**Product brief: crawler-mounted hydraulic raise borer for 3 m raises**

**Who and why**
- We bore ore passes for mines under contract and build our own rigs. Our crews repair them underground.
- The rig drills a pilot hole down, then pulls a reamer back up.

**Performance**
- Pull of at least 3,800 kN
- Torque of at least 150 kN m at 4.5 rpm, and 175 kN m to break pipe joints
- Holds 200 m of pipe, 55 t
- Any hole angle from vertical to 25° of lean
- Lifts and places pipes by machine, up to 400 kg
- 3,000 hours at full load before the gearbox is opened

**Fits and limits**
- Working height up to 4.4 m above the foundation
- Trams through a drift 3.0 m wide and 3.0 m high, up ramps of 1 in 7, without the mains cable
- Mass up to 27 t
- Stands on steel beams set over the hole. We can weld to them.
- Our drill pipe: 254 mm diameter, 1,000 mm between shoulders, 275 kg, with a 140 mm pin pointing up. The thread is 8 1/4 inch DI-22, two turns an inch. A 209.5 mm wrench square runs from 850 to 920 mm above the lower shoulder.
- Pilot bit: 282 mm
- Supply: 380 V, with a main motor of 132 kW
- Flushing water: 10 bar through a 50 mm connection

**Site**
- Wet, gritty and dark
- Emergency stops within reach at the drill and at the power pack

**Volume, cost and shop**
- 12 a year
- A middle-priced machine: sound repairs matter more than the lowest build cost
- Built by a heavy plate and machining shop. It has no gear grinder, and bars over 2.5 m don't fit its lathe.

# The design

## What the pull asks for

Two cylinders at 35 MPa need a bore of 263 mm for 3,800 kN. I take 280 mm: 2 × 61,575 mm² × 35 MPa = 4,310 kN up. Past 170 mm rods they push 2,720 kN down. I size the frame for the full 4,310 kN, because a driller will use it.

| Choice | Rejected option at the brief's limits | Taken |
|---|---|---|
| What bears the pull | Tracks: 3,800 kN on 1.4 m² is 2.7 MPa, too much for broken floor | Skids on the beams; the carrier only moves the derrick |
| Feed | Fixed barrels, rods up: a separate crosshead with 1,900 kN × 0.545 m = 1,035 kN m at its middle | Rods fixed, barrels travelling; the gearbox between them is the crosshead |
| Torque reaction | Thrust rods: 138 kN × 1.76 m bends them to 504 MPa and side-loads the seals | Two separate columns |
| Spindle drive | One pinion: 556 kN on one mesh and 613 kN sideways on the spindle | Two opposite pinions, whose side forces cancel |
| Gearbox case | Casting: a large pattern for 12 a year | Welded plate, machined afterwards |

## One pipe in each stroke

The stroke must cover a pipe, two pins and the chuck's float: 1,000 + 2 × 140 + 60 = 1,340 mm. I give it 1,455 mm. The barrels then top out at 3.85 m upright. Leaning lifts their front edge, to 3.96 m at about 14°.

The columns are 280 mm tubes with a 70 mm wall, 450 mm behind the barrels. At 172 kN m each takes 172 / 1.09 = 158 kN. With the head at the top, and no help from the yoke, that is 158 kN × 1.74 m on 2.02 million mm³, or 136 MPa. At 2.61 m they don't fit the lathe, so their lead-ins are only ground, and a bolted cone guides the wipers on.

## Holding the gearbox between the barrels

Fourteen M30 bolts a side at 440 kN and a friction of 0.2 hold 1,232 kN, less than either the pull or the push on one barrel. So a milled ledge bears the pull (2,155 kN on 480 × 20 mm, 224 MPa) and a key of 260 × 20 mm the push (262 MPa). The bolts carry the moment that tries to open the joint; I still estimate a gap of 0.25 mm at full pull and 0.33 mm at full push. A joint that opens wears out its bolts, so before release the barrel flanges or the bolts must grow until it stays shut; then it is to be tested.

## Turning the string

Each drive is a 250 cm³ motor on a 31.5:1 reducer. A 20-tooth pinion turns a 45-tooth wheel of module 12, 190 mm wide. Both drives give 197 kN m in theory at 35 MPa, and 172 after losses. Breakout uses 40 MPa for 197 kN m. Each mesh carries 172 / 0.27 / 2 = 319 kN.

The teeth are case-hardened, then ground one by one on a dividing head. That scatters more than a gear grinder would, so gear life is the first thing to prove.

The pull runs from an M200 × 6 nut through the wheel into a 29456 spherical roller thrust bearing. The neck below the wheel carries pull and torque together: 156 MPa direct and 111 MPa shear, 248 MPa combined.

## Making and breaking joints

A rigid chuck would need the feed to follow the thread at 12.7 mm a turn. The box floats 60 mm in a spline instead, 4.7 turns' worth. A wrench on the table slides round the pipe's square and holds the string on three shoulders. Even if only two bear, 540 kN on 4,056 mm² is 133 MPa. For a lower joint, two halves are laid on the upper pipe's flats and a socket drops over them.

## Leaning and laying down

The derrick stands on two rear pivots and two front turnbuckles. Three pin holes cover the angles. Near 80° and 70°, where one hole hands over to the next, the studs have only about 48 mm of thread left in the barrel, less than their own 72 mm of diameter. At up to 1,336 kN there, the thread shears at about 1,336 kN / (π × 69.4 × 48 / 2 mm²) = 255 MPa. Its fatigue must be worked out before release; if it falls short, the cheeks need a fourth pin hole.

Just past 20° of lean a link carries most: 2,155 × 740 / 1,130 = 1,411 kN. Its 90 mm pin then bends to 654 MPa, so link and foot pins are 34CrNiMo6, hardened right through to a yield of 1,150 MPa.

Under the rods each side of the base sees 1,231 kN × 0.465 m = 572 kN m, and the slanting link's sideways push adds 235 kN × 0.317 m = 74 kN m. Bed, cheeks and rod deck form a box girder for it.

For tramming, a cradle lifts the leaned derrick off its skids and lays it on the carrier.

| Axis | Needs | Has |
|---|---|---|
| Loader tip | 700 kg (pipe and loader) × 0.876 m = 6.0 kN m | 8.5 kN m |
| Loader swing | 700 kg × 0.777 m = 5.3 kN m | 8.5 kN m |
| Jaw grip, friction 0.2 | 10 kN | 7.4 kN m / 0.224 m = 33 kN |
| Tilt, empty | about 133 kN m (estimate) | 205 kN m on the weaker side, at full lean |
| Lay down, empty | about 105 kN m (estimate) | 144 kN m |
| Jacks | 234 kN | 4 × 150 kN |
| Tracks, 1 in 7 with 10% rolling drag | 56 kN | 2 × 25 / 0.385 = 130 kN |

## Materials and shop work

| Family | Material | Process and what it asks |
|---|---|---|
| Base, gearbox case, loader | S355 | Profile-cut and welded; seats and joint faces machined afterwards |
| Barrels | S355 tube | Counterbored past the lower ports, then honed |
| Thrust rods; columns | 42CrMo4; C45 | Ground and chromed, with lead-ins for the seals |
| Wheel, pinions | 16MnCr5 | Milled, case-hardened, ground |
| Spindle, chuck | 42CrMo4 | Turned, or cut from ring or plate; splines cut before hardening |
| Glands, pistons | Ductile iron | Turned; they run on honed steel and chrome |
| Pivot bushes | Phosphor bronze | Turned, pressed in |
| Hood, tank, cabinet | S235 | Laser-cut and folded |

Drives, bearings, small cylinders, the tracks' running gear, pumps, valves, diesel and switchgear are bought.

## Power and lines

Reaming at 172 kN m and 5.5 rpm takes 99 kW at the spindle, which leaves 33 kW of the motor for losses. A 90 kW diesel drives the tracks, jacks and derrick when the mains cable is off.

Four DN25 feed hoses hang in loops behind the head, and steel pipes go on to the barrels. A sleeved bundle to the drives runs outside the right track. Two stop buttons sit on the column pedestals and two on the hood.

## Assembly and service

Skids and links go down first, then the carrier. The base is welded, bored and given its columns. The gearbox is built upward from its lower seal. Head and cylinders are lowered over the columns, and the yoke closes the top. The pinions' outer bearing rings slide in their seats, so the lid lifts off without a puller.

## Check against the brief

| Target | Verdict |
|---|---|
| Pull 3,800 kN | Missed: the cylinders give 4,310 kN, but the base plates then reach 230 MPa where 210 is allowed; the base must be strengthened, then the frame tested |
| 150 kN m at 4.5 rpm; breakout 175 | Drilling met: 172 at 5.5 rpm. Breakout missed: the drives give 197, but the table wrench's prongs end 30 mm past the middle of the two side flats, and only a 28 kN cylinder backs it against the third. Before release the prongs must reach past the flats' edges, with a longer stroke, and a lock must keep the wrench from sliding back. The edges of three flats then bear 197 kN m / (60 × 71.8² mm³) = 637 MPa, so the buyer must tell us the pipe steel's yield; the wrenches' grip on the pipe's flats is to be tested |
| 55 t string | Met: 540 kN, at most 133 MPa under the pipe's shoulders |
| Lean to 25° | Reach met: 30°; strength near 80° and 70° stays open until the studs' thread is worked out |
| 400 kg pipe handling | Met: needs 6.0 of 8.5 kN m at the tip axis |
| 3,000 h gearbox | To be tested; main bearing estimated at 4,700 h |
| Height 4.4 m | Met: 3.96 m at worst |
| Drift 3.0 × 3.0 m | Met: 2.33 m wide over steel, 2.6 m with hoses; 2.6 m high |
| Ramp 1 in 7, no mains | Met: 130 kN of track pull against 56, on the diesel |
| 27 t | 23.9 t estimated, without the base's added steel; to be weighed |
| Pipe and 282 mm bit | Met: table bush bored 285 mm |
| 380 V, 132 kW; water 10 bar | Supply and pressure met; swivel rated 16 bar. Coupling and swivel are DN50, but the hose between them is drawn 45 mm outside and must become DN50 |
| Stops at drill and power pack | Met: two at each |
| Stands on steel beams | Met: four sole plates are welded to them |
| Wet, gritty, dark | Wipers on rods and columns, two work lamps; sealing to be tested |
| Middle price | Not costed; parts and shop hours are to be priced |
| Repairs underground | Not shown: hoists and headroom for lifting the gearbox lid and the barrels are to be worked out |

The weak spots are my own trade-offs:
- The base plates reach an estimated 230 MPa at rated pull, and 300 MPa at the edge of the rod's hole, close to the yield of about 315 MPa for plate this thick. The fatigue life of their welds is not worked out. Before release the base needs more section, until its plates stay below 315 / 1.5 = 210 MPa at rated pull and a fatigue sum shows that the hole's edge and the welds outlast the rig; the added steel comes out of the 3.1 t still free. Strain gauges then come first.
- The link pins rely on full hardening, so each furnace lot needs a test piece of the same diameter.
- The derrick may be leaned or laid down only without a string. At 30° of lean, with the pivot pins drawn, 200 m of pipe would pull 468 kN × 1.16 m = 543 kN m on lay-down cylinders that hold 144. So an ultrasonic sensor looks across the table, where a pipe stands 0.12 to 0.14 m away and the far wall over 0.4 m. Two valves in the valve bank pass oil to the tilt and lay-down cylinders only while it sees that far wall; a pipe, mud on the sensor or a dead sensor leaves them shut. Shut valves don't stand in for the pins: all link and pivot pins must be in and locked before the first pipe enters the table, and stay in until the last is out. The lock is to be tested in spray and grit.

The model that follows doesn't yet have the stronger base, a barrel joint that stays shut, the longer and locked table wrench or the DN50 water hose, and the fatigue of the studs' thread isn't worked out. That holds up its release: please don't build from it until all of this is done.

design.py (build123d, millimetres) builds the pieces and their assembly, and ends with product, the parts list, where each made piece names the folder of its shop programs. Its other words: bodies: what moves as one, the first standing still; joins: how the copies of a body hold; joints: a tree, each at 0 in the pose drawn; stops: copies that meet at the end of a range; loops: pins that close a linkage; couples: gears, screws, belts and cables; followers: pushed along until they touch; cables: drawn only; order: each copy with the way it comes from, and how far; show: about six seconds of the product at work; stands: false if it is held, hung or bolted down; mounted: what a wall, door or bench holds; beside: lies by the product; digs: goes into the ground; yearly: how many are made in a year; spec: the ratings, loads, sizes and flows of such a product; drives: what moves each axis; tools: tool points with their payload. Part 1 of 7:

FILE: design.py
"""Crawler-mounted hydraulic raise borer for 3 m raises. Spindle axis at x = y = 0, top of the foundation at z = 0."""
import math
from functools import cache

from build123d import *


# ---- Standard threads and heads (ISO 261, ISO 273 medium, ISO 4017, ISO 4762, ISO 7380, ISO 10642)
PITCH = {3: 0.5, 5: 0.8, 6: 1, 8: 1.25, 10: 1.5, 12: 1.75, 16: 2, 20: 2.5, 24: 3, 30: 3.5}
CLEAR = {3: 3.4, 5: 5.5, 6: 6.6, 8: 9, 10: 11, 12: 13.5, 16: 17.5, 20: 22, 24: 26, 30: 33}
HEX_HEAD = {8: (13, 5.3), 10: (16, 6.4), 12: (18, 7.5), 16: (24, 10), 20: (30, 12.5), 24: (36, 15), 30: (46, 18.7)}
CAP_HEAD = {3: 5.5, 5: 8.5, 6: 10, 8: 13, 10: 16, 12: 18, 16: 24, 20: 30, 24: 36, 30: 45}
BUTTON_HEAD, SUNK_HEAD = {5: (9.5, 2.75), 6: (10.5, 3.3)}, {8: 17.92}
POINT, SINK = 0.3, 0.5  # length of a 118 degree drill point, in diameters; depth of a countersunk head under the face
SIDES = (1, -1)  # right, left; also rear, front
UP, DOWN, RIGHT, LEFT, BACK, FRONT = (0, 0, 1), (0, 0, -1), (1, 0, 0), (-1, 0, 0), (0, 1, 0), (0, -1, 0)


def ring_of(pcd, count, first=0.0):
    """Places on a bolt circle."""
    return [(pcd / 2 * math.cos(a), pcd / 2 * math.sin(a)) for a in (math.radians(first + 360 * k / count) for k in range(count))]


def grid(xs, ys):
    return [(x, y) for x in xs for y in ys]


def both(v):
    return (v, -v)


def polar(centre, radius, degrees):
    return (centre[0] + radius * math.cos(math.radians(degrees)), centre[1] + radius * math.sin(math.radians(degrees)))


def swung(point, about, degrees):
    """Where a point lies once it has turned about a pivot."""
    return polar(about, math.dist(point, about), math.degrees(math.atan2(point[1] - about[1], point[0] - about[0])) + degrees)


# ---- Axes
SIDE_X = 545  # thrust cylinders, columns, links and skids, each side of the spindle
FEED_UP, FEED_DOWN = 880, 575  # 1455 of stroke
TILT, LAY_DOWN = 30, 60  # back from upright, for holes at 90 to 60 degrees; from there the cradle lays the derrick flat on the carrier
FLOAT, COLLAR_TRAVEL, WRENCH_TRAVEL, JACK_LIFT, JACK_DROP = 60, 150, 180, 250, 150
TIP, SWING, JAW_CLOSE, JAW_BITE = 90, 85, 55, 3  # the jaw meets the pipe with stroke to spare
PIPE_D, PIPE_L, PIPE_BORE, PIPE_SQUARE, PIPE_FLATS = 254, 1000, 120.5, 209.5, (850, 920)
PIPE_THREAD, PIPE_PITCH, PIPE_TAPER, PIPE_PIN_L = 210, 12.7, 1 / 6, 140  # 8 1/4 inch DI-22: two turns an inch, on a taper of 2 inches a foot
BOX_DEPTH, THREAD_ENDS = 150, (54, 108, 156)  # from the shoulder; the last lies in the relief
# The box is bored and threaded on that taper; the thread is drawn in three plain lengths, each at the major diameter of its last turn
PIPE_CORE, PIPE_TIP = PIPE_THREAD - 1.08 * PIPE_PITCH, PIPE_THREAD - PIPE_TAPER * THREAD_ENDS[-1]
BOX_THREAD = [(round(PIPE_THREAD - PIPE_TAPER * b, 2), a, min(b, BOX_DEPTH)) for a, b in zip((0, *THREAD_ENDS), THREAD_ENDS)]
PIN_THREAD = [(d, PIPE_L + a, PIPE_L + min(b - 2, PIPE_PIN_L)) for d, a, b in BOX_THREAD]

# ---- Skids and front links; pins are given as (y, z)
FOOT_PIN, LINK_PIN, PIVOT = (-555, 225), (-465, 697), (740, 225)
SPARE_PINS = [(-445, 470), (-400, 245)]  # the link is pinned lower as the derrick leans
# At full pull a link carries 1250 kN, or 1400 at full tilt, and a pivot 920: 86 MPa on a pivot's bush
MAIN_PIN, MAIN_BUSH, BIG_PIN, BIG_BUSH = 90, 100, 60, 70
BUSH_CLOSURE = 0.08  # what a bore loses as its bush is pressed in; the main pins' own play covers it
SOLE_T, SOLE_Y, SOLE_BOLTS = 60, (-500, PIVOT[0]), grid(both(125), both(150))
SKID_W, SKID_T, SKID_Y = 310, 40, (-680, 920)
SKID_TOP = SOLE_T + SKID_T
EYE_W, EYE_AF, EAR_T, PIVOT_EAR_T, EAR_GAP, BOSS_T, LOCK_BOSS_T, BOSS_D = 120, 140, 30, 40, 61, 30, 35, 140
CHEEK_FRONT = LINK_PIN[0] - 88
LINK_L, LINK_SWING = math.dist(FOOT_PIN, LINK_PIN), {"right": (-17.9, 127.6), "left": (-14.2, 127.6)}
# With a diameter of each stud left in the barrel, the three holes give 90 to 82, 80 to 72 and 70 to 61 degrees; the other angles down to 60 leave at least 47 of thread
LINK_THREAD, LINK_PITCH, LINK_D, LINK_BARREL_L, LOCK_T = 72, 4, 110, 320, 16
STUD_ROOT, STUD_NECK, STUD_END = 60, 68, 239  # from the pin

# ---- Base
BED_Z, BED_T, BED_FRONT, BED_BACK = 190, 100, -315, 595
BED_TOP = BED_Z + BED_T
# Each side is a box girder from link to pivot, with 570 kN m under the rod: the bed is its lower flange, the cheeks are its webs and the rod deck is its upper flange; all are welded right through
CHEEK_T, CHEEK_GAP, CHEEK_TOP, CHEEK_STEP, BRACKET_CAP_T = 40, 88, 795, 470, 20
ROD_DECK_T, ROD_DECK_Y = 100, (-325, -150)  # the tip of its tongue between the cheeks, and its shoulders
ROD_DECK_TOP = CHEEK_STEP + ROD_DECK_T
CHEEK_IN, CHEEK_OUT = SIDE_X - CHEEK_GAP - CHEEK_T, SIDE_X + CHEEK_GAP + CHEEK_T
CHEEK_HOLES = grid((-395, -365, -335), [745]) + grid((-515, -485), [545])  # for the loader's hose clamps
APRON_T, APRON_HOLE_PITCH, APRON_HOLE_Z = 30, 175, 418
COLUMN_Y, COLUMN_D, COLUMN_WALL, COLUMN_TOP = 450, 280, 70, 2900
COLUMN_SCREWS = ring_of(COLUMN_D - COLUMN_WALL, 8, 22.5)
PEDESTAL_W, PEDESTAL_WALL, PEDESTAL_R, PEDESTAL_TOP, BLOCK_T, COLUMN_SEAT_T = 360, 30, 40, 710, 100, 50
PEDESTAL_Y, COLUMN_SEAT_Z = COLUMN_Y - PEDESTAL_W / 2, (BED_TOP, CHEEK_STEP + (ROD_DECK_T - COLUMN_SEAT_T) / 2)
CROSS_T, CROSS_X, CROSS_WINDOW = 80, SIDE_X - PEDESTAL_W / 2, (125, 72, 485)  # the window's height, width and place
YOKE_T, YOKE_HALF, COLLAR_T = 110, 170, 70
TABLE_BORE, TABLE_HOLE, TABLE_SEAT, TABLE_DEPTH = 285, 300, 330, 80  # passes a 282 pilot bit
TABLE_T, WRENCH_W, WRENCH_T, WRENCH_Y = 60, 580, 60, (100, 450)  # table wrench
TABLE_TOP = BED_TOP + TABLE_T
WRENCH_Z = TABLE_TOP + WRENCH_T / 2
WRENCH_FEED = WRENCH_Z - sum(PIPE_FLATS) / 2 - FLOAT  # the flats face it with the box pushed right up, 10 short of the stroke's end
GUIDE_W, GUIDE_H, GUIDE_Y, GUIDE_L, GUIDE_BOLTS, STRAP_T = 70, WRENCH_T + 2, 105, 590, grid([0], (-255, -85, 85, 255)), 15
GUIDE_X = WRENCH_W / 2 + 1 + GUIDE_W / 2
RAM_BOLTS = grid(both(55), [0])
ROD_COUPLER, WRENCH_STUD = (50, 60), (24, 36)  # diameter and length; thread and length
ERECT_X, ERECT_TOP, ERECT_FOOT, ERECT_EYE = 110, (690, 790), (1530, 750), 70  # erecting cylinders
SENSOR_BOLTS = grid(both(40), [0])
TILT_SENSOR, WIRE_SENSOR, SPRAY_AT, STOP_BOX_Z = (270, 620), (-200, BED_BACK - CROSS_T / 2), (APRON_HOLE_PITCH, BED_FRONT + 32), 660
PIPE_SENSOR_AT = (0, SPRAY_AT[1])

# ---- Thrust cylinders and guide sleeves
BARREL_D, BARREL_BORE, BARREL_Z, BARREL_L, CAP_T, CAP_SEAT = 350, 280, 1230, 1740, 60, (290, 57)
CAP_Z = BARREL_Z + BARREL_L - CAP_T
PORT_Z, SEAM_Z = (1302, 2876), (1338, 1884, 2630, 2710, 2935)
BLEED_PORT, ROD_PORT, CAP_PORT = (24, 44, 2), (42, 58, 3), (48, 64, 3)  # M24 x 1.5, M42 x 2 and M48 x 2 to ISO 9974-1, with the width and depth of their spot faces
ROD_PIPE, CAP_PIPE, FEED_HOSE, ELBOW_RISE = 38, 50, 38, 35  # steel pipes 38 x 5 and 50 x 6, hoses DN25: 7.4, 6.4 and 5.4 m/s at rapid feed
ROD_D, GLAND_IN, GLAND_GROOVE, BACKUP_T = 170, 70, (23, 35.3), 2.7
# The barrel is counterbored past its lower ports, so that the piston's seal passes them untouched; cones of 15 degrees lead the gland's O-ring into the counterbore and that seal into the bore
GLAND_BORE = 286
BARREL_MOUTH = [(GLAND_BORE + 5, 0), (GLAND_BORE, 9), (GLAND_BORE, 97), (BARREL_BORE, 108)]
SEAL_LEAD, COLUMN_LEAD = (2.4, 8), (0.4, 1.5)  # chamfers that lead a rod or column into its seals: deep, long
GLAND_SCREWS, ROD_SCREWS = ring_of(315, 24), ring_of(120, 10)
PISTON_Z, PISTON_TOP, PISTON_SOCKET = BARREL_Z + GLAND_IN + FEED_UP, CAP_Z - FEED_DOWN, 40
ROD_TOP = PISTON_Z + PISTON_SOCKET
SLEEVE_Z, SLEEVE_L, SLEEVE_D, SLEEVE_WALL, BUSH_D, BUSH_L, BAND_H, RETAINER_T = 1420, 500, 350, 30, 296, 100, 85, 15
RETAINER_BOLTS, NIPPLE_TURN = ring_of(324, 6), 38
FLANGE_X, FLANGE_T, FLANGE_HALF, FLANGE_Z = 330, 50, 240, (1341, 1876)
FLANGE_BOLTS, FLANGE_WASHER = grid(both(207), [1415 + 64 * k for k in range(7)]), (31, 56, 5)
FLANGE_KEY, KEY_PLAY = (130, 1480, 1540), 0.2  # half length, foot and top
KEY_POCKET = (FLANGE_KEY[0] + 12, FLANGE_KEY[1] - KEY_PLAY, FLANGE_KEY[2] + 1)
LEDGE_W, FLANGE_SLOT = 20, (120, FLANGE_X + FLANGE_T + BARREL_D / 2 - SIDE_X)  # the barrel lies in the slot: width, depth
WEB_Y, WEB_T, WEB_MITRE, SADDLE_T = 145, 50, 56, 200
WEB_L = BARREL_D / 2 - FLANGE_SLOT[1] - math.sqrt((BARREL_D / 2) ** 2 - WEB_Y ** 2)

# ---- Gearbox. Inside
# 319 kN a mesh at rated torque: 380 MPa at the root and 1265 on the flank; with load factors of 1.25 x 1.15, 545 and 1520, against 860 and 1750 for 5000 hours at 5.5 rpm
MODULE, WHEEL_TEETH, PINION_TEETH, GEAR_ANGLE, ROOT_R = 12, 45, 20, 25, 4
BACKLASH = 0.4  # off each tooth. The flanks are ground after hardening; the pinions' crowning of 0.03 is not drawn
DRIVE_Y = MODULE * (WHEEL_TEETH + PINION_TEETH) / 2
CHUCK_SPLINE, WHEEL_SPLINE, INPUT_SPLINE, COLLAR_SPLINE = (3, 97), (5, 44), (3, 40), (6, 74)  # module, teeth
FLOOR_Z, DECK_Z, WALL_Z, LID_Z, PAD_Z, PAD_TOP, BOSS_TOP, COVER_T = 1381, 1481, 1571, 1770, 1830, 1880, 1950, 20
NOSE_Y, NOSE_HALF, NOSE_T, WALL_T, WALL_ANGLE = 557, 222, 30, 40, 17
CASE_X = FLANGE_X - WALL_T
WALL_L = (NOSE_Y - FLANGE_HALF) / math.cos(math.radians(WALL_ANGLE))
WALL_X = NOSE_HALF - WALL_T / 2 / math.cos(math.radians(WALL_ANGLE))
WAIST_X = NOSE_HALF + WALL_L * math.sin(math.radians(WALL_ANGLE))
# The top row of flange bolts goes into the lid's edges, so that the lid ties the barrels together in the push
SIDE_THREADS, LID_THREADS = [(y, z) for y, z in FLANGE_BOLTS if z < LID_Z], [(y, z) for y, z in FLANGE_BOLTS if z > LID_Z]
WALL_BOLTS, SIDE_BOLTS = (60, 135, 210, 285), (-150, -60, -20, 20, 60, 150)
LID_BOLTS = [(s * (WALL_X + u * math.sin(math.radians(WALL_ANGLE))), e * (NOSE_Y - u * math.cos(math.radians(WALL_ANGLE)))) for s in SIDES for e in SIDES for u in WALL_BOLTS] + grid(both(FLANGE_X - WALL_T / 2), SIDE_BOLTS)
MAIN_THRUST, PILOT_THRUST = (280, 520, 145), (180, 300, 73)  # 29456 and 29336: bore, outside, width; the first lasts 4700 hours at full pull and 5.5 rpm
# The radial bearings alone centre the spindle. Both housing washers float in their bores, and springs keep the idle one on its rollers: 12 kN under the first, 6 kN over the second
THRUST_RECESS, PILOT_RECESS, END_PLAY = MAIN_THRUST[1] + 1, PILOT_THRUST[1] + 1, 0.5
SPRING_D, SPRING_L, FLOOR_SPRINGS, BOSS_SPRINGS = 20, 26, ring_of(450, 12, 15), ring_of(274, 6, 30)  # fitted length; 32 free
LOWER_RADIAL, UPPER_RADIAL = (240, 320, 48), (160, 240, 38)  # NU 2948 and NU 1032
PINION_LOWER, PINION_UPPER = (80, 140, 33), (130, 200, 52)  # SL18 2216 and SL18 3026
FIT, SEAT_LEAD = 0.03, 1.5  # journals m6, the spindle's seats N7
PINION_SEAT_PLAY = 0.02  # H7: the mesh's load stands still on the pinions' outer rings, so they slide into deck and lid, between cover and drive pad
MAIN_FIT, NECK_R = 0.06, 8  # n6 on the journal that the pull thins; the radius of the shafts' loaded corners
LOWER_SEAL, UPPER_SEAL, FLOOR_BORE, LOWER_SEAL_Z = (250, 280, 15), (150, 180, 15), 270, FLOOR_Z + 6  # the floor's own lip lies under the lower seal
FLOOR_END, THRUST_Z, WHEEL_W, WHEEL_RECESS, NUT_RECESS, THRUST_SLEEVE_RECESS = 290, DECK_Z - 20, 190, (456, 30), (296, 70), (242, 30)
WHEEL_Z, LOWER_RADIAL_Z = THRUST_Z + MAIN_THRUST[2] - WHEEL_RECESS[1], THRUST_Z - LOWER_RADIAL[2]
WHEEL_TOP, RING_KEEPERS, RING_KEEPER_T = WHEEL_Z + WHEEL_W, ring_of(340, 4, 45), 4
NUT_Z, NUT_TOP, NUT_D, NUT_THREAD, NUT_PITCH = WHEEL_TOP - NUT_RECESS[1], PAD_TOP - END_PLAY - PILOT_THRUST[2], 290, 200, 6  # 16 turns bear: 135 MPa on the flanks and 95 of shear at full pull
NUT_SCREW_Z, NUT_RELIEF = NUT_RECESS[1] + 20, 15
RADIAL_Z, PINION_Z, SPINDLE_TOP, FLUSH_BORE = PAD_TOP + 5, DECK_Z + 9, 1972, 70
DRIVE_BOLTS = [p for p in ring_of(370, 12, 15) if abs(p[1]) < 160]
DRIVE_DOWELS, DOWEL, DRAIN_AT, LID_LEDGE = ring_of(350, 2), (25, 70), (30, 0), (30, 30)
LID_DOWELS, LID_DOWEL = grid(both(FLANGE_X - WALL_T / 2), both(100)), (16, 60)
LID_LIP, LIP_R, LIP_BOLTS = (224, 36, 8), 8, grid(both(62), [16])  # from the case's end
LUBE_Z, LUBE_BOLTS, GLASS_AT = 1600, grid(both(85), both(40)), (160, 1700)  # pump and level glass on the case's back
SUMP_PORTS, NECK_PORT, COVER_PORT = grid(both(80), [FLOOR_Z + 30]), (DRIVE_Y - 26, 20), (100, 0)  # suction and drain; feeds over the pinions' necks and over the spindle's upper bearings
PAD_HALF, SWIVEL_LEG, SWIVEL_PIN = 205, 44, (55, 0)
PINION_COVER_BOLTS, TOP_COVER_BOLTS, SWIVEL_BOLTS = ring_of(166, 6), ring_of(266, 6), ring_of(206, 4, 45)
COVER_LEAD = (0.8, 2.2)  # a cone of 20 degrees leads each pinion cover's O-ring into the deck: deep, long
PLATE_W, PLATE_H, PLATE_Z = 324, 198, 1621
PLATE_SCREWS = grid((-152, 0, 152), both(89))
BADGE, BADGE_AT, BADGE_SCREWS = (100, 84), (156, 1630), grid(both(43), both(35))  # the approval plate; its place along the wall, and its height
LAMP_AT, VALVE_AT, PICKUP_AT, FILLER_AT, JUNCTION_AT = (262, -130), (250, 105), (-270, -65), (232, -85), (172, 155)
BREATHER_AT = (-232, -320)  # in the corner that stays uppermost as the derrick leans: 90 over the oil when it lies flat
VALVE_L, VALVE_H, VALVE_FEET = 200, 130, grid([0], both(113))
VALVE_BOLTS, JUNCTION_BOLTS = grid(both(VALVE_AT[0]), [VALVE_AT[1] + v for _, v in VALVE_FEET]), [(JUNCTION_AT[0], JUNCTION_AT[1] + u) for u, _ in SENSOR_BOLTS]
HOLDER_T, HOLDER_L, BANJO_H, BANJO_L, LUBE_T = 90, 140, 10, 28, 110  # holding valve, banjo fitting, lube pump
MOTOR_STUB, MOTOR_PORT, OIL_PLUG = 215, 440, polar((0, 0), 170, 210)
MOTOR_ELBOW, ROD_ELBOW = (33, 35, 45), (ROD_PORT[0], 45, 55)  # thread, height, leg

# ---- Chuck
CHUCK_D, RING_D, RING_Z, CHUCK_Z, CHUCK_TOP, CHUCK_CAP_T, DRUM_TOP, SPLINE_L, BOX_D = 500, 426, 1100, 1160, 1316, 60, 1370, 48, 250
NIPPLE_AT, GREASE_TURN = -68.7, -14.5 * 360 / COLLAR_SPLINE[1]  # the drum's nipple; the way through the chuck's body, in a gap of both its splines
CHUCK_SCREWS = ring_of(350, 22, GREASE_TURN + 180 / 22)  # tightened to 440 kN each; 510 at full pull, against 544 of proof load
CAP_SCREWS = ring_of(264, 5, GREASE_TURN)  # they tie the chuck to the spindle's head
RING_GUIDE_D, CHUCK_DOWEL, CHUCK_DOWELS = 434.1, (10, 40), ring_of(396, 2, GREASE_TURN)  # the tips of the wrench sleeve's teeth slide on the ring
# The box hangs on a ball ring, and swivels 1 degree about its head while the ring slides under it
BALL_R, BALL_IN, BALL_OUT, BALL_T, BALL_PLAY = 270, BOX_D + 6, 298, 32, 7
HEAD_NECK_L, BOX_UNDERCUT = 30, 4  # the necks under the heads of spindle and box
BOX_BACKLASH, BOX_RING, WASH_TUBE_Z = 0.8, (68, 5.3), 1165  # the crowning of the box's teeth is not drawn
SHIFT_D, SHIFT_Z, SHIFT_T, GROOVE_D, GROOVE_H, CHUCK_SEAM_Z, GREASE_Z = 560, 1060, 20, 530, 52, 1255, 1305
COLLAR_Z = SHIFT_Z + SHIFT_T
SOCKET_D, SOCKET_T, SOCKET_RECESS, CLAMP_D, CLAMP_GAP, SOCKET_LUG = 418, 98, (398, 30), 450, 6, (35, 245)
CLAMP_T = SHIFT_Z - PIPE_L
DOGS, DOG_ROOT, DOG_TIP, DOG_ARC, DOG_WINDOW, DOG_LEAD, HALF_T = 8, 300, 350, 13, 19, 10, 66  # lugs of the wrench halves; the socket drops anywhere in its window of 19 degrees
HALVES_AT = (-1620, 1200)  # they lie beside the machine between uses
FORK_D, FORK_BORE, LINER_D, LINER_T = 680, GROOVE_D + 3, 600, 8  # the turning collar runs on a greased bronze liner on each face of the fork
LINER_SCREWS, GREASE_WAYS, GREASE_R = [polar((0, 0), 291, 18 + 36 * k) for k in range(5)], (32, 148), 274
FORK_T = GROOVE_H - 2 * LINER_T - 2
FORK_Z = COLLAR_Z + GROOVE_H - LINER_T - FORK_T
SHIFTERS = [(polar((0, 0), 318, a), a + 90) for a in (45, 135)]  # place and turn of the two shift cylinders
SHIFTER_BOLTS = grid(both(42), [0])

# ---- Pipe loader; pins in the post's plane are (x, z), in the arm's plane (y, z)
POST_Y, POST_Z, POST_W, POST_H, POST_WALL, POST_X, POST_HOLE, POST_HOLE_X = -430, 485, 140, 110, 10, (-1420, -830), 52, -925
TIP_PIN, TIP_FOOT, TIP_ROD = (-745, 515), (-880, 335), (-1380, 360)
SWING_PIN, SWING_FOOT, SWING_ROD = (-440, 620), (-580, 720), (-590, 1230)
JAW_PIN, JAW_FOOT, JAW_ROD = (-415, 1177), (-450, 817), (-325, 1127)
ARM_X, FINGER_T, FINGER_GAP, FACING_T, LUG_T, SMALL_EYE = -1225, 80, 50, 25, 25, 44
MID_PIN, MID_BUSH, SMALL_PIN, SHOE_T = 40, 50, 25, 60
MOUNT_T, MOUNT_BOLTS = 25, grid((POST_Y - 40, POST_Y + 40), (380, 595))
POST_UP_X = TIP_PIN[0] + SWING_PIN[1] - TIP_PIN[1]  # the swing axis when the post stands
REACH, GRIP_AHEAD = math.hypot(POST_UP_X, SWING_PIN[0]), 90
GRIP = (SWING_PIN[0] + GRIP_AHEAD, SWING_PIN[1] + math.sqrt(REACH ** 2 - GRIP_AHEAD ** 2))
SWING_IN = math.degrees(math.asin(-SWING_PIN[0] / REACH) - math.asin(GRIP_AHEAD / REACH))  # brings the pipe onto the spindle axis
GRIP_R = PIPE_D / 2 + 0.5
ARM_STOP, ARM_STOP_H, STOP_POST_T, STOP_POST_W = (75, 205), 50, 50, 85  # its rear face and its middle, from the swing pin
STOP_POST_Y = SWING_PIN[0] + (ARM_STOP[1] + ARM_STOP_H / 2) * math.sin(math.radians(SWING_IN)) + ARM_STOP[0] * math.cos(math.radians(SWING_IN))

# ---- Carrier
BEAM_W, BEAM_H, BEAM_WALL, BEAM_R, BEAM_Z = 200, 300, 20, 30, 330
BEAM_TOP = BEAM_Z + BEAM_H
RAIL_X, RAIL_TOP = 312, BEAM_TOP + BEAM_H
OUTRIGGER_HALF, JACK_FRONT, JACK_REAR = 890, (770, 1400), (700, 4400)  # rear jacks
RAIL_Y = (JACK_FRONT[1] - BEAM_W / 2, JACK_REAR[1] + BEAM_W / 2)
JACK_BOLTS, JACK_NOSE = grid(both(98), both(52)), 130
WATER_AT, WATER_BOLTS, COUPLER_AT = (560, JACK_FRONT[1]), grid([0], both(55)), (1100, 4700)
CROSS_BEAM_Y, END_PLATE_T, END_BOLTS = (2450, 3350), 25, grid(both(140), (-100, 0, 100))
# The grousers pass the rear outrigger by 63 and the guard by 107, of which the tensioner may take 70
TRACK_X, AXLE_Z, IDLER_Y, SPROCKET_Y, TREAD_R, SHOE_R, SHOE_W, SHOES = 675, 440, 2060, 3810, 290, 385, 400, 30
FRAME_GAP, FRAME_T, FRAME_Z, ROLLER_R, BULKHEAD_Y = 110, 30, (185, 700), 75, IDLER_Y + 720
FRAME_IN = TRACK_X - FRAME_GAP - FRAME_T
ROLLERS = [(IDLER_Y + 420 + 215 * k, AXLE_Z - TREAD_R + ROLLER_R, 0) for k in range(5)] + [(y, AXLE_Z + TREAD_R - ROLLER_R, 180) for y in (2730, 3070)]  # place, and turn of the collars
ROLLER_SEAT, ROLLER_FOOT, ROLLER_BOLTS = (130, 20), 30, both(48)  # a collar's flat bears on the plate's edge: its length and its height over the axle
TRAVEL_BOLTS, SPROCKET_BOLTS, IDLER_BOLTS = ring_of(290, 16), ring_of(390, 12), grid(both(60), [0])
GUARD_X, GUARD_D, GUARD_R, GUARD_Z, GUARD_LOW, PEG_Z = 845, 33.7, 70, (520, 1110), 945, (765, 895)
GUARD_BOLT_Z = (540, 585)  # the guard unbolts to let the cradle's pin out
GUARD_Y, RUNG_Y, BOTTLE_Y = (JACK_FRONT[1] + (BEAM_W + GUARD_D) / 2, 3555), [1950 + 320 * k for k in range(5)], 2430

# ---- Cradle. It carries the derrick's pivot and turns on the erecting cylinders' foot pin
NOSE_X, CRADLE_X, CRADLE_T, CRADLE_BEAM = 245, RAIL_X + BEAM_W / 2 + 1, 50, (1185, 380)
HORN_ANGLE, LIFT_FOOT, LIFT_FORK = 90 + LAY_DOWN / 2, (2550, 1070), (CRADLE_T + 3, 123, 125)  # the fork's gap, width and depth
HORN, LIFT_X = polar(ERECT_FOOT, 400, HORN_ANGLE), CRADLE_X + (CRADLE_T - 1) / 2
LAID_PIVOT = swung(PIVOT, ERECT_FOOT, -LAY_DOWN)
REST_T, REST_Y, REST_Z = 40, LAID_PIVOT[0] + COLUMN_TOP - COLLAR_T - PIVOT[1] + 10, (BEAM_TOP + 50, LAID_PIVOT[1] + PIVOT[0] - COLUMN_Y - YOKE_HALF)

# ---- Power pack. Inside
DECK_T, HOOD_X, HOOD_Y, HOOD_CHAMFER, HOOD_TOP = 30, 869, (3606, 5064), 105, 2040
DECK_TOP, DECK_FRONT, HOOD_MID = RAIL_TOP + DECK_T, 3520, sum(HOOD_Y) / 2
DECK_EAR = (GUARD_X - 25, DECK_FRONT - 20)  # the guard's lower bar butts on it
POST_T, POST_LEG, BEND_R, RIM_H, PANEL_T, ROOF_T = 6, 100, 10, 90, 3, 6
END_PANEL, SIDE_PANEL, PANEL_TAB = (725, 795), (585, 955), (60, 45, 15)  # a tab's width, height and reach behind the sill
PANEL_PLAY = 0.5  # under the roof's rim, and between tabs and posts; the tabs are tacked with the panel in place
PANEL_TOP = HOOD_TOP - RIM_H - PANEL_PLAY
VENT_D, VENT_PITCH, VENT_ROWS, VENT_Z, VENT_X, LATCH_Z = 30, 36, (7, 8, 9, 8, 9, 8, 9, 8, 7), (1635, 1330), 175, 1860
RIM_Z, SILL_H, STOP_Z, SWITCH_Z = HOOD_TOP - RIM_H / 2, 60, 1500, 1250
TANK_Z, TANK_T, TANK_END_T, HATCH_D, HATCH_Z, LEVEL_Z = 400, 6, 15, 250, 600, 850
MOTOR_AT, MOTOR_H, MOTOR_PAD_T, MOTOR_FEET, MOTOR_A, PUMP_BOLTS = (130, 4020), 280, 35, (-609, -190), 457, ring_of(500, 8, 22.5)  # IEC 60072 frame 280 M, flange FF500
MOTOR_BOLTS, MOTOR_Z = grid(MOTOR_FEET, both(MOTOR_A / 2)), DECK_TOP + MOTOR_PAD_T
DIESEL_AT, DIESEL_BOLTS = (-250, 4780), grid(both(280), both(235))
COOLER_AT, COOLER_BOLTS = (400, 3690), grid(both(250), [0])
FILTER_AT, FILTER_BOLTS = (440, 4940), grid([0], both(75))
SUCTION_AT, SUCTION_D, EXHAUST_AT, EXHAUST_BOLTS = (440, 4600), 100, (-150, 4600), grid(both(90), [0])
DIESEL_SUCTION_AT, DIESEL_SUCTION_D = (250, 4725), 63  # 150 l/min at 1 m/s
CASE_DRAIN, TANK_PORT, TANK_PORT_D, TANK_PORT_L = 34, (-100, 740), 36, 40  # a hose DN25; its place in the tank's front wall lies under the oil
FAN_Z, FAN_MOTOR, FAN_PUMP = 690, (90, 175), (100, 680, 730)  # diameter, and reach along the shaft
SECTIONS, BANK_HALF, HEADER_H = [40 * k - 280 for k in range(15)], 305, 260
BANK_Y, BANK_BOLTS, FUEL_Y, FUEL_BOLTS = 3330, grid(both(RAIL_X), both(100)), 2650, grid(both(RAIL_X - 40), both(300))
CABINET_AT, CABINET_W, CABINET_D, CABINET_H, CABINET_T, CABINET_LIP = (540, 4740), 420, 280, 1040, 5, 35
GASKET_T, GASKET_SHUT = 3, 2
CABINET_BOLTS, DOOR_SCREWS = grid(both(130), (70, 190)), grid(both(CABINET_W / 2 - 18), (60, CABINET_H / 2, CABINET_H - 70))
GEAR = {"Main breaker": ((-102, 755), (140, 250, 105)), "Soft starter": ((78, 725), (190, 310, 215)), "Power supply": ((-128, 355), (85, 125, 125)),
        "Safety relay": ((-50, 355), (45, 100, 115)), "Controller": ((78, 355), (190, 120, 45))}  # place on the back wall; width, height, depth. 150 stay free at each row of power terminals
GLANDS = {"Power gland": (63, 49, grid([-70], (960, 490))), "Cable gland": (20, 13, grid((-195, -240), [300 + 45 * k for k in range(6)]))}  # thread, bore, places in the side wall
BOARD_W, BOARD_H, BOARD_T, SPACER_H = 160, 100, 1.6, 10
BOARD_HOLES, BOARDS = grid((-75, 0, 75), both(45)), grid(both(92), (105, 220))

# ---- Fasteners: standard, thread, length. Hexagon bolts are class 10.9, flange bolts and cap screws 12.9; all are set with locking sealant
SCREWS = {
    "Skid bolt": ("ISO4017", 30, 90), "Flange bolt": ("ISO4017", 30, 90), "Lid bolt": ("ISO4762", 20, 100), "Base screw": ("ISO4762", 20, 140),
    "Yoke screw": ("ISO4762", 20, 150), "Piston screw": ("ISO4762", 20, 130), "Gland screw": ("ISO4762", 16, 90), "Retainer bolt": ("ISO4017", 10, 35),
    "Chuck screw": ("ISO4762", 30, 260), "Cap screw": ("ISO10642", 8, 65), "Liner screw": ("ISO4762", 6, 20), "Ring keeper screw": ("ISO4762", 6, 16), "Socket bolt": ("ISO4017", 20, 70), "Drive bolt": ("ISO4017", 16, 55),
    "Pinion cover bolt": ("ISO4017", 10, 35), "Lip bolt": ("ISO4017", 10, 25), "Top cover screw": ("ISO4762", 12, 45), "Swivel screw": ("ISO4762", 10, 60), "Plate screw": ("ISO7380", 5, 12),
    "Shifter screw": ("ISO4762", 10, 35), "Fork bolt": ("ISO4017", 12, 55), "Guide bolt": ("ISO4017", 16, 40), "Ram bolt": ("ISO4017", 12, 45),
    "Mount bolt": ("ISO4017", 20, 55), "Main keeper bolt": ("ISO4017", 20, 45), "Big keeper bolt": ("ISO4017", 16, 35), "Mid keeper bolt": ("ISO4017", 12, 25), "Small keeper bolt": ("ISO4017", 8, 20),
    "Lamp screw": ("ISO4762", 8, 20), "Valve screw": ("ISO4762", 10, 30), "Sensor screw": ("ISO4762", 6, 20), "Jack screw": ("ISO4762", 16, 40),
    "Track frame bolt": ("ISO4017", 20, 50), "Roller bolt": ("ISO4017", 12, 55), "Idler bolt": ("ISO4017", 20, 50), "Travel drive bolt": ("ISO4017", 16, 50),
    "Sprocket bolt": ("ISO4762", 16, 75), "Motor bolt": ("ISO4017", 20, 60), "Pump bolt": ("ISO4017", 16, 45), "Diesel bolt": ("ISO4017", 12, 35),
    "Deck bolt": ("ISO4017", 12, 20), "Guard bolt": ("ISO4017", 8, 50), "Bottle screw": ("ISO4762", 6, 12), "Lube screw": ("ISO4762", 8, 20), "Roof screw": ("ISO7380", 6, 12),
    "Exhaust bolt": ("ISO4762", 6, 12), "Door screw": ("ISO7380", 5, 12), "Gear screw": ("ISO4762", 5, 10), "Board screw": ("ISO4762", 3, 6)}
# Pivot pins: diameter, grip between head and keeper
PINS = {
    "Foot pin": (MAIN_PIN, 2 * (EAR_GAP + EAR_T + BOSS_T)), "Cradle pin": (BIG_PIN, CRADLE_T + 2 + 2 * EAR_T), "Lift pin": (BIG_PIN, LIFT_FORK[1]),
    "Erect top pin": (BIG_PIN, 2 * (ERECT_X + ERECT_EYE / 2 + 1 + EAR_T)), "Erect foot pin": (MAIN_PIN, 2 * (CRADLE_X + CRADLE_T)),
    "Tip pin": (MID_PIN, POST_W + 4 + 2 * LUG_T), "Swing pin": (MID_PIN, 2 * (FINGER_GAP + FINGER_T + 2 + EAR_T)),
    "Tip foot pin": (SMALL_PIN, POST_W + 4 + 2 * LUG_T), "Cylinder pin": (SMALL_PIN, SMALL_EYE + 2 + 2 * LUG_T), "Arm pin": (SMALL_PIN, 2 * (FINGER_GAP + FINGER_T + FACING_T)),
    "Jaw foot pin": (SMALL_PIN, 2 * (FINGER_GAP + FINGER_T))}
# Pins that are drawn by hand: length, and the pull that frees the eye. A set screw in a ring groove locks each
HAND_PINS = {"Link pin": (CHEEK_OUT - CHEEK_IN + LOCK_BOSS_T, 192), "Pivot pin": (2 * (EAR_GAP + PIVOT_EAR_T), 165)}
PIN_GROOVE, PIN_STOP, HANDLE_STUD = (PIVOT_EAR_T / 2, 14, 8), (12, 40), (16, 24)  # place, width, depth; thread, length
PIN_SLOT = (20, 4)  # width, depth; in it the loosened screw keeps a link pin from falling out
PIN_SLOT_Z = (PIN_GROOVE[0], PIN_GROOVE[0] + HAND_PINS["Link pin"][1] + (PIN_STOP[0] - PIN_SLOT[0]) / 2)
PIN_PLAY, MAIN_PLAY, HAND_PLAY = 0.1, 0.25, 0.4  # a pivot pin; one of the main size, through several welded ears; one that is drawn by hand
PIN_HRC = 45  # every pin is quenched in oil and tempered to this before it is ground
LINK_END_PINS = ("Link pin", "Foot pin")  # 34CrNiMo6, hardened right through, to a yield of 1150 MPa at least
KEEPERS = {MAIN_PIN: (20, 12), BIG_PIN: (16, 10), MID_PIN: (12, 6), SMALL_PIN: (8, 5)}  # bolt, thickness


# ======== Features ========
def outline(*corners):
    """A sketch through corners (x, y), or (x, y, radius) where rounded."""
    with BuildSketch(mode=Mode.PRIVATE) as sketch:
        with BuildLine():
            Polyline(*[c[:2] for c in corners], close=True)
        make_face()
        for corner in corners:
            if len(corner) > 2:
                fillet(sketch.vertices().sort_by_distance((*corner[:2], 0))[0], corner[2])
    return sketch.sketch


def mirrored(*half):
    """The corners of an outline that is symmetric about x = 0."""
    return [*half, *[(-c[0], *c[1:]) for c in reversed(half)]]


def slab(x, y, z, r=0, mode=Mode.ADD):
    """A block between two x, two y and two z, with upright edges of radius r."""
    corners = [(x[0], y[0]), (x[1], y[0]), (x[1], y[1]), (x[0], y[1])]
    extrude(Pos(0, 0, z[0]) * outline(*[(*c, r) if r else c for c in corners]), z[1] - z[0], dir=UP, mode=mode)


def plate(t, *corners):
    extrude(outline(*corners), t, dir=UP)


def turned(*profile, on=Plane.XY, mode=Mode.ADD):
    """A body of revolution from (diameter, z) corners, about the plane's normal."""
    add(on * Solid.revolve(Face(Wire.make_polygon([(d / 2, 0, z) for d, z in profile])), 360, Axis.Z), mode=mode)


def rod(d, a, b, on=Plane.XY, at=((0, 0),), mode=Mode.ADD):
    """Round bosses from a to b along the plane's normal."""
    add([on * Pos(x, y, a) * Solid.make_cylinder(d / 2, b - a) for x, y in at], mode=mode)


def bore(d, a, b, on=Plane.XY, at=((0, 0),)):
    rod(d, a, b, on, at, Mode.SUBTRACT)


def holes(d, at, t):
    """Holes through a plate of thickness t."""
    bore(d, 0, t, at=at)


def tapped(d, at, depth, on):
    """Blind tapped holes in a face (a plane whose normal leaves the metal): thread, tap drill and its point."""
    core, end = d - PITCH[d], depth + 3 * PITCH[d]
    profile = [(0, 0), (d, 0), (d, -depth), (core, -depth), (core, -end), (0, -end - POINT * core)]
    tool = Solid.revolve(Face(Wire.make_polygon([(w / 2, 0, z) for w, z in profile])), 360, Axis.Z)
    add([on * Pos(x, y) * tool for x, y in at], mode=Mode.SUBTRACT)


def counterbored(d, depth, on):
    """A seat in a bore; its shoulder has the boring head's lead."""
    turned((0, 0), (d, 0), (d, -depth), (0, -depth - POINT * d), on=on, mode=Mode.SUBTRACT)


def countersunk(d, at, t):
    """Holes through a thickness t, for screws that are sunk in its underside."""
    wide = SUNK_HEAD[d] + 2 * SINK
    for x, y in at:
        turned((0, 0), (wide, 0), (CLEAR[d], (wide - CLEAR[d]) / 2), (CLEAR[d], t), (0, t), on=Plane((x, y, 0)), mode=Mode.SUBTRACT)


def seats(d, at, t, mouth):
    """Bearing seats through a plate, each with a lead-in at the face where its ring enters."""
    holes(d, at, t)
    for x, y in at:
        turned((0, 0), (d + 2 * SEAT_LEAD, 0), (d, -SEAT_LEAD), (0, -SEAT_LEAD), on=mouth.shift_origin((x, y, mouth.origin.Z)), mode=Mode.SUBTRACT)


def oil_port(d, depth, on, at=((0, 0),)):
    """A drilled way with a thread of 1.5 pitch at its mouth, to ISO 9974-1."""
    bore(d - 1.5, -depth, 0, on, at)
    bore(d, -16, 0, on, at)


def seam(d, z):
    """A fine groove round a drum."""
    turned((d - 0.9, z - 2), (d + 1, z - 2), (d + 1, z + 2), (d - 0.9, z + 2), mode=Mode.SUBTRACT)


def neck(d, a, b, r):
    """Turns a shaft down to the diameter d between two heights, with corners of radius r."""
    revolve(Plane.XZ * outline((d / 2, a, r), (d, a), (d, b), (d / 2, b, r)), Axis.Z, mode=Mode.SUBTRACT)


def top(z):
    return Plane.XY.offset(z)


def under(z):
    return Plane((0, 0, z), x_dir=RIGHT, z_dir=DOWN)


def facing(at, normal, x_dir=None):
    return Plane(at, x_dir=x_dir or (BACK if abs(normal[0]) > 0.9 else RIGHT), z_dir=normal)


def shifted(places, x=0, y=0):
    return [(x + u, y + v) for u, v in places]

def bushing(d, outside, length, lead=1):
    """A ring with lead-in chamfers."""
    turned((d + 2 * lead, 0), (outside - 2 * lead, 0), (outside, lead), (outside, length - lead), (outside - 2 * lead, length), (d + 2 * lead, length), (d, length - lead), (d, lead))


def box_section(w, h, wall, r, length):
    """Hollow section along z."""
    slab(both(-w / 2), both(-h / 2), (0, length), r)
    slab(both(wall - w / 2), both(wall - h / 2), (0, length), r - wall, Mode.SUBTRACT)


def folded(path, t, r, height):
    """Sheet of thickness t, standing on z = 0, whose outer face follows a path that turns left at each bend."""
    ways = [(Vector(b) - Vector(a)).normalized() for a, b in zip(path, path[1:])]
    inward = [Vector(-w.Y, w.X) for w in ways]
    mitres = [inward[0], *[(a + b) / (1 + a.dot(b)) for a, b in zip(inward, inward[1:])], inward[-1]]
    inner = [tuple(Vector(p) + m * t)[:2] for p, m in zip(path, mitres)]
    rounded = lambda line, radius: [line[0], *[(*p, radius) for p in line[1:-1]], line[-1]]
    plate(height, *rounded(path, r + t), *rounded(inner, r)[::-1])


def flank(module, teeth, thinner, radii):
    """Involute flank: (radius, half the tooth's angle in degrees) at each radius."""
    pitch, alpha = module * teeth / 2, math.radians(GEAR_ANGLE)
    base, involute = pitch * math.cos(alpha), lambda a: math.tan(a) - a
    return [(r, math.degrees((math.pi * module / 2 - thinner) / (2 * pitch) + involute(alpha) - involute(math.acos(min(base / r, 1))))) for r in radii]


def toothed(module, teeth, thinner):
    """Outline of hobbed teeth, the first on +x."""
    pitch, edges, step = module * teeth / 2, [], 360 / teeth
    side = flank(module, teeth, thinner, [pitch + module * f for f in (-1.25, -1.1, -0.85, -0.5, 0, 0.5, 1)])
    (root, low), (tip, high) = side[0], side[-1]
    for k in range(teeth):
        at = lambda r, a: polar((0, 0), r, k * step + a)
        edges += [Edge.make_spline([at(r, -a) for r, a in side]), Edge.make_three_point_arc(at(tip, -high), at(tip, 0), at(tip, high)),
                  Edge.make_spline([at(r, a) for r, a in reversed(side)]), Edge.make_three_point_arc(at(root, low), at(root, step / 2), at(root, step - low))]
    return Face(Wire(edges))


def gear_flank(teeth, count):
    """A main gear's flank from the root's radius to the tip, and the centres of that radius as it rolls up the flank."""
    pitch, cos = MODULE * teeth / 2, math.cos(math.radians(GEAR_ANGLE))
    rolled = lambda r: math.sqrt(r ** 2 - (pitch * cos) ** 2)
    low, high = rolled(pitch - 1.25 * MODULE + ROOT_R) - ROOT_R, rolled(pitch + MODULE)
    return [flank(MODULE, teeth, BACKLASH - 2 * off / cos, [math.hypot(pitch * cos, low + (high - low) * k / count + off) for k in range(count + 1)]) for off in (0, ROOT_R)]


def gear_teeth(teeth, a, b):
    """Teeth with round roots between two heights, the first on +x."""
    (side, centres), edges, step = gear_flank(teeth, 8), [], 360 / teeth
    (tip, high), (r, low) = side[-1], centres[0]
    for k in range(teeth):
        at = lambda radius, angle: Vector(polar((0, 0), radius, k * step + angle))
        for s in SIDES:
            foot, centre, floor = at(side[0][0], s * side[0][1]), at(r, s * low), at(r - ROOT_R, s * low)
            edges += [Edge.make_spline([at(radius, s * angle) for radius, angle in side]), Edge.make_three_point_arc(foot, centre + (foot + floor - 2 * centre).normalized() * ROOT_R, floor)]
        edges += [Edge.make_three_point_arc(at(tip, -high), at(tip, 0), at(tip, high)), Edge.make_three_point_arc(at(r - ROOT_R, low), at(r - ROOT_R, step / 2), at(r - ROOT_R, step - low))]
    extrude(Pos(0, 0, a) * Face(Wire.make_circle(tip + MODULE), [Wire(edges)]), b - a, dir=UP, mode=Mode.SUBTRACT)


def lugged(root, tip, arc):
    """Outline of a disc with lugs, each so many degrees wide."""
    edges, step = [], 360 / DOGS
    for k in range(DOGS):
        at = lambda d, angle: polar((0, 0), d / 2, (k + 0.5) * step + angle)
        edges += [Edge.make_line(at(root, -arc / 2), at(tip, -arc / 2)), Edge.make_three_point_arc(at(tip, -arc / 2), at(tip, 0), at(tip, arc / 2)),
                  Edge.make_line(at(tip, arc / 2), at(root, arc / 2)), Edge.make_three_point_arc(at(root, arc / 2), at(root, step / 2), at(root, step - arc / 2))]
    return Face(Wire(edges))


def spline_bore(module, teeth):
    """Corners of the broached hole that slides over a hobbed spline."""
    pitch = module * teeth / 2
    side = flank(module, teeth, -0.2, [pitch + module * f for f in (-0.8, 0.15, 1.1)])
    return [polar((0, 0), r, 360 * k / teeth + a) for k in range(teeth) for r, a in [(r, -a) for r, a in side] + side[::-1]]


def hob(spline, a, b, thinner=0.1):
    """Teeth (module, count) between two heights."""
    module, teeth = spline
    gaps = Face(Wire.make_circle(module * (teeth + 4) / 2), [toothed(module, teeth, thinner).outer_wire()])
    extrude(Pos(0, 0, a) * gaps, b - a, dir=UP, mode=Mode.SUBTRACT)


def broach(spline, a, b):
    extrude(Pos(0, 0, a) * Face(Wire.make_polygon(spline_bore(*spline))), b - a, dir=UP, mode=Mode.SUBTRACT)


def tip_d(spline):
    return spline[0] * (spline[1] + 2)


def flats(across, a, b, count=4):
    """Spanner flats between two heights."""
    for k in range(count):
        add(Rot(0, 0, 360 * k / count) * Pos(across / 2, -across, a) * Solid.make_box(across, 2 * across, b - a), mode=Mode.SUBTRACT)


# ======== Skids, links and pins ========
def make_sole_plate():
    """Welded to the foundation's beams on site."""
    with BuildPart() as part:
        slab(both(-175), both(-185), (0, SOLE_T), 10)
        holes(30, SOLE_BOLTS, SOLE_T)
    return part.part


def make_skid_plate():
    with BuildPart() as part:
        slab(both(-SKID_W / 2), SKID_Y, (0, SKID_T), 15)
        holes(CLEAR[30], [p for y in SOLE_Y for p in shifted(SOLE_BOLTS, y=y)], SKID_T)
    return part.part


def make_skid_rib():
    with BuildPart() as part:
        plate(40, (-450, 0), (630, 0), (630, 30), (590, 60), (-410, 60), (-450, 30))
    return part.part


def make_skid_ear():
    foot = SKID_TOP - FOOT_PIN[1]
    with BuildPart() as part:
        plate(EAR_T, (-105, foot), (75, foot), (75, 75, 70), (-75, 75, 70), (-105, foot + 50, 40))
        holes(MAIN_PIN, [(0, 0)], EAR_T)
    return part.part


def make_pivot_ear():
    with BuildPart() as part:
        plate(PIVOT_EAR_T, *mirrored((100, SKID_TOP - PIVOT[1]), (80, -60, 100), (80, 80, 70)))
        holes(MAIN_PIN, [(0, 0)], PIVOT_EAR_T)
        bore(PIN_STOP[0], 0, 80, Plane.YZ, [(0, PIVOT_EAR_T / 2)])
    return part.part


def pin_boss(t):
    with BuildPart() as part:
        rod(BOSS_D, 0, t)
        holes(MAIN_PIN, [(0, 0)], t)
    return part.part


def make_ear_boss():
    return pin_boss(BOSS_T)


def make_cheek_boss():
    return pin_boss(25)


def make_lock_boss():
    """Takes the link pin's locking screw, so that no hole crosses the cheek's eye."""
    with BuildPart() as part:
        add(pin_boss(LOCK_BOSS_T))
        bore(PIN_STOP[0], 0, BOSS_D / 2, Plane.YZ, [(0, PIN_GROOVE[0])])
    return part.part


def eye_outline(shank, end):
    """An octagon that runs on into a shank."""
    half, flat = EYE_AF / 2, EYE_AF / 2 * math.tan(math.radians(22.5))
    return mirrored((flat, -half), (half, -flat), (half, flat), (shank / 2, half + flat - shank / 2), (shank / 2, end))


def make_link_stud():
    """Eye and M72 x 4 stud in one, tempered; right-handed above, left-handed below. The neck bears 410 MPa at full pull and tilt."""
    d = LINK_THREAD
    with BuildPart() as part:
        extrude(Plane.YZ * outline(*eye_outline(d, STUD_END)), EYE_W / 2, both=True)
        slab(both(-EYE_AF), both(-EYE_AF), (STUD_ROOT, STUD_END), mode=Mode.SUBTRACT)
        turned((0, STUD_ROOT), (d - 6, STUD_ROOT), (d - 6, STUD_NECK), (d, STUD_NECK), (d, STUD_END - 3), (d - 6, STUD_END), (0, STUD_END))
        bore(MAIN_PIN, -EYE_W / 2, EYE_W / 2, Plane.YZ)
    return part.part


def make_link_barrel():
    d, middle = LINK_THREAD, LINK_BARREL_L / 2
    with BuildPart() as part:
        turned((d, 0), (LINK_D - 4, 0), (LINK_D, 2), (LINK_D, LINK_BARREL_L - 2), (LINK_D - 4, LINK_BARREL_L), (d, LINK_BARREL_L),
               (d, middle + 10), (d + 2, middle + 10), (d + 2, middle - 10), (d, middle - 10))
        flats(100, 0, 70)
    return part.part


def make_lock_ring():
    with BuildPart() as part:
        turned((LINK_THREAD, 0), (LINK_D - 2, 0), (LINK_D, 1), (LINK_D, LOCK_T - 1), (LINK_D - 2, LOCK_T), (LINK_THREAD, LOCK_T))
        for x, y in ring_of(LINK_D, 8):  # for a pin spanner
            turned((0, 1), (9, 1), (9, -10), (0, -10 - 9 * POINT), on=Plane((x, y, LOCK_T / 2), z_dir=(x, y, 0)), mode=Mode.SUBTRACT)
    return part.part


def pivot_bush(d, seat, length):
    with BuildPart() as part:
        bushing(d + (0.02 if d == MAIN_PIN else BUSH_CLOSURE), seat + 0.1, length)
    return part.part


def make_eye_bush():
    return pivot_bush(MAIN_PIN, MAIN_BUSH, EYE_W)


def make_cradle_bush():
    return pivot_bush(MAIN_PIN, MAIN_BUSH, CRADLE_T)


def make_nose_bush():
    return pivot_bush(BIG_PIN, BIG_BUSH, CRADLE_T)


def make_post_bush():
    return pivot_bush(MID_PIN, MID_BUSH, POST_W)


def make_finger_bush():
    return pivot_bush(MID_PIN, MID_BUSH, FINGER_T)


def shank_of(d):
    return d - (MAIN_PLAY if d == MAIN_PIN else PIN_PLAY)


def pin(d, grip):
    """Headed pin along +z from under its head."""
    (bolt, head), shank, end = KEEPERS[d], shank_of(d), grip + 0.5
    with BuildPart() as part:
        turned((0, -head), (d + 13, -head), (d + 15, 1 - head), (d + 15, 0), (shank, 0), (shank, end - 2), (shank - 2, end), (0, end))
        tapped(bolt, [(0, 0)], 2 * bolt + 2, top(end))
    return part.part


def hand_pin(length, hole=True):
    """Its head is tapped for the handle, or for a puller."""
    d, head, shank, (z, wide, deep) = MAIN_PIN, KEEPERS[MAIN_PIN][1], MAIN_PIN - HAND_PLAY, PIN_GROOVE
    with BuildPart() as part:
        turned((0, -head), (d + 13, -head), (d + 15, 1 - head), (d + 15, 0), (shank, 0), (shank, z - wide / 2), (shank - 2 * deep, z - wide / 2), (shank - 2 * deep, z + wide / 2), (shank, z + wide / 2),
               (shank, length - 6), (shank - 6, length), (0, length))
        if hole:
            tapped(HANDLE_STUD[0], [(0, 0)], HANDLE_STUD[1] + 4, under(-head))
    return part.part


def make_link_pin():
    """Drawn back before the derrick leans, and set in a lower hole."""
    with BuildPart() as part:
        add(hand_pin(HAND_PINS["Link pin"][0]))
        with BuildSketch(Plane.YZ.offset(MAIN_PIN / 2 - PIN_SLOT[1])):
            SlotCenterPoint((0, sum(PIN_SLOT_Z) / 2), (0, PIN_SLOT_Z[1]), PIN_SLOT[0])
        extrude(amount=PIN_SLOT[1], mode=Mode.SUBTRACT)
    return part.part


def make_foot_pin():
    return pin(*PINS["Foot pin"])


def make_pivot_pin():
    """Drawn before the cradle lifts the derrick off its skids."""
    return hand_pin(HAND_PINS["Pivot pin"][0])


def make_cradle_pin():
    return pin(*PINS["Cradle pin"])


def make_lift_pin():
    return pin(*PINS["Lift pin"])


def make_erect_top_pin():
    return pin(*PINS["Erect top pin"])


def make_erect_foot_pin():
    return pin(*PINS["Erect foot pin"])


def make_tip_pin():
    return pin(*PINS["Tip pin"])


def make_swing_pin():
    return pin(*PINS["Swing pin"])


def make_tip_foot_pin():
    return pin(*PINS["Tip foot pin"])


def make_cylinder_pin():
    return pin(*PINS["Cylinder pin"])


def make_arm_pin():
    return pin(*PINS["Arm pin"])


def make_jaw_foot_pin():
    return pin(*PINS["Jaw foot pin"])


def keeper(d):
    bolt, t = KEEPERS[d]
    with BuildPart() as part:
        rod(d + 15, 0, t)
        holes(CLEAR[bolt], [(0, 0)], t)
    return part.part


def make_main_keeper():
    return keeper(MAIN_PIN)


def make_big_keeper():
    return keeper(BIG_PIN)


def make_mid_keeper():
    return keeper(MID_PIN)


def make_small_keeper():
    return keeper(SMALL_PIN)


# ======== Base, columns and yoke ========
def make_bed():
    front, back, out = PEDESTAL_Y, COLUMN_Y + PEDESTAL_W / 2, SIDE_X + PEDESTAL_W / 2
    with BuildPart() as part:
        plate(BED_T, *mirrored((CHEEK_OUT, BED_FRONT), (CHEEK_OUT, front - 60), (out, front), (out, back, 20), (CROSS_X, back), (CROSS_X - 35, BED_BACK)))
        holes(TABLE_HOLE, [(0, 0)], BED_T)
        counterbored(TABLE_SEAT, TABLE_DEPTH, top(BED_T))
        holes(CLEAR[20], [p for x in both(SIDE_X) for p in shifted(ROD_SCREWS, x) + shifted(COLUMN_SCREWS, x, COLUMN_Y)], BED_T)
        tapped(6, shifted(SENSOR_BOLTS, *SPRAY_AT) + shifted(SENSOR_BOLTS, *PIPE_SENSOR_AT), 18, top(BED_T))
    return part.part


def make_table_bush():
    """Steadies the pipe."""
    with BuildPart() as part:
        rod(TABLE_SEAT + 0.09, 0, TABLE_DEPTH - 2)
        holes(TABLE_BORE, [(0, 0)], TABLE_DEPTH - 2)
    return part.part


def make_table_plate():
    """Raises the table wrench to the pipe's flats."""
    with BuildPart() as part:
        slab(both(-GUIDE_X - GUIDE_W / 2), (GUIDE_Y - GUIDE_L / 2, BED_BACK - CROSS_T - 5), (0, TABLE_T), 5)
        holes(TABLE_SEAT + 10, [(0, 0)], TABLE_T)
    return part.part
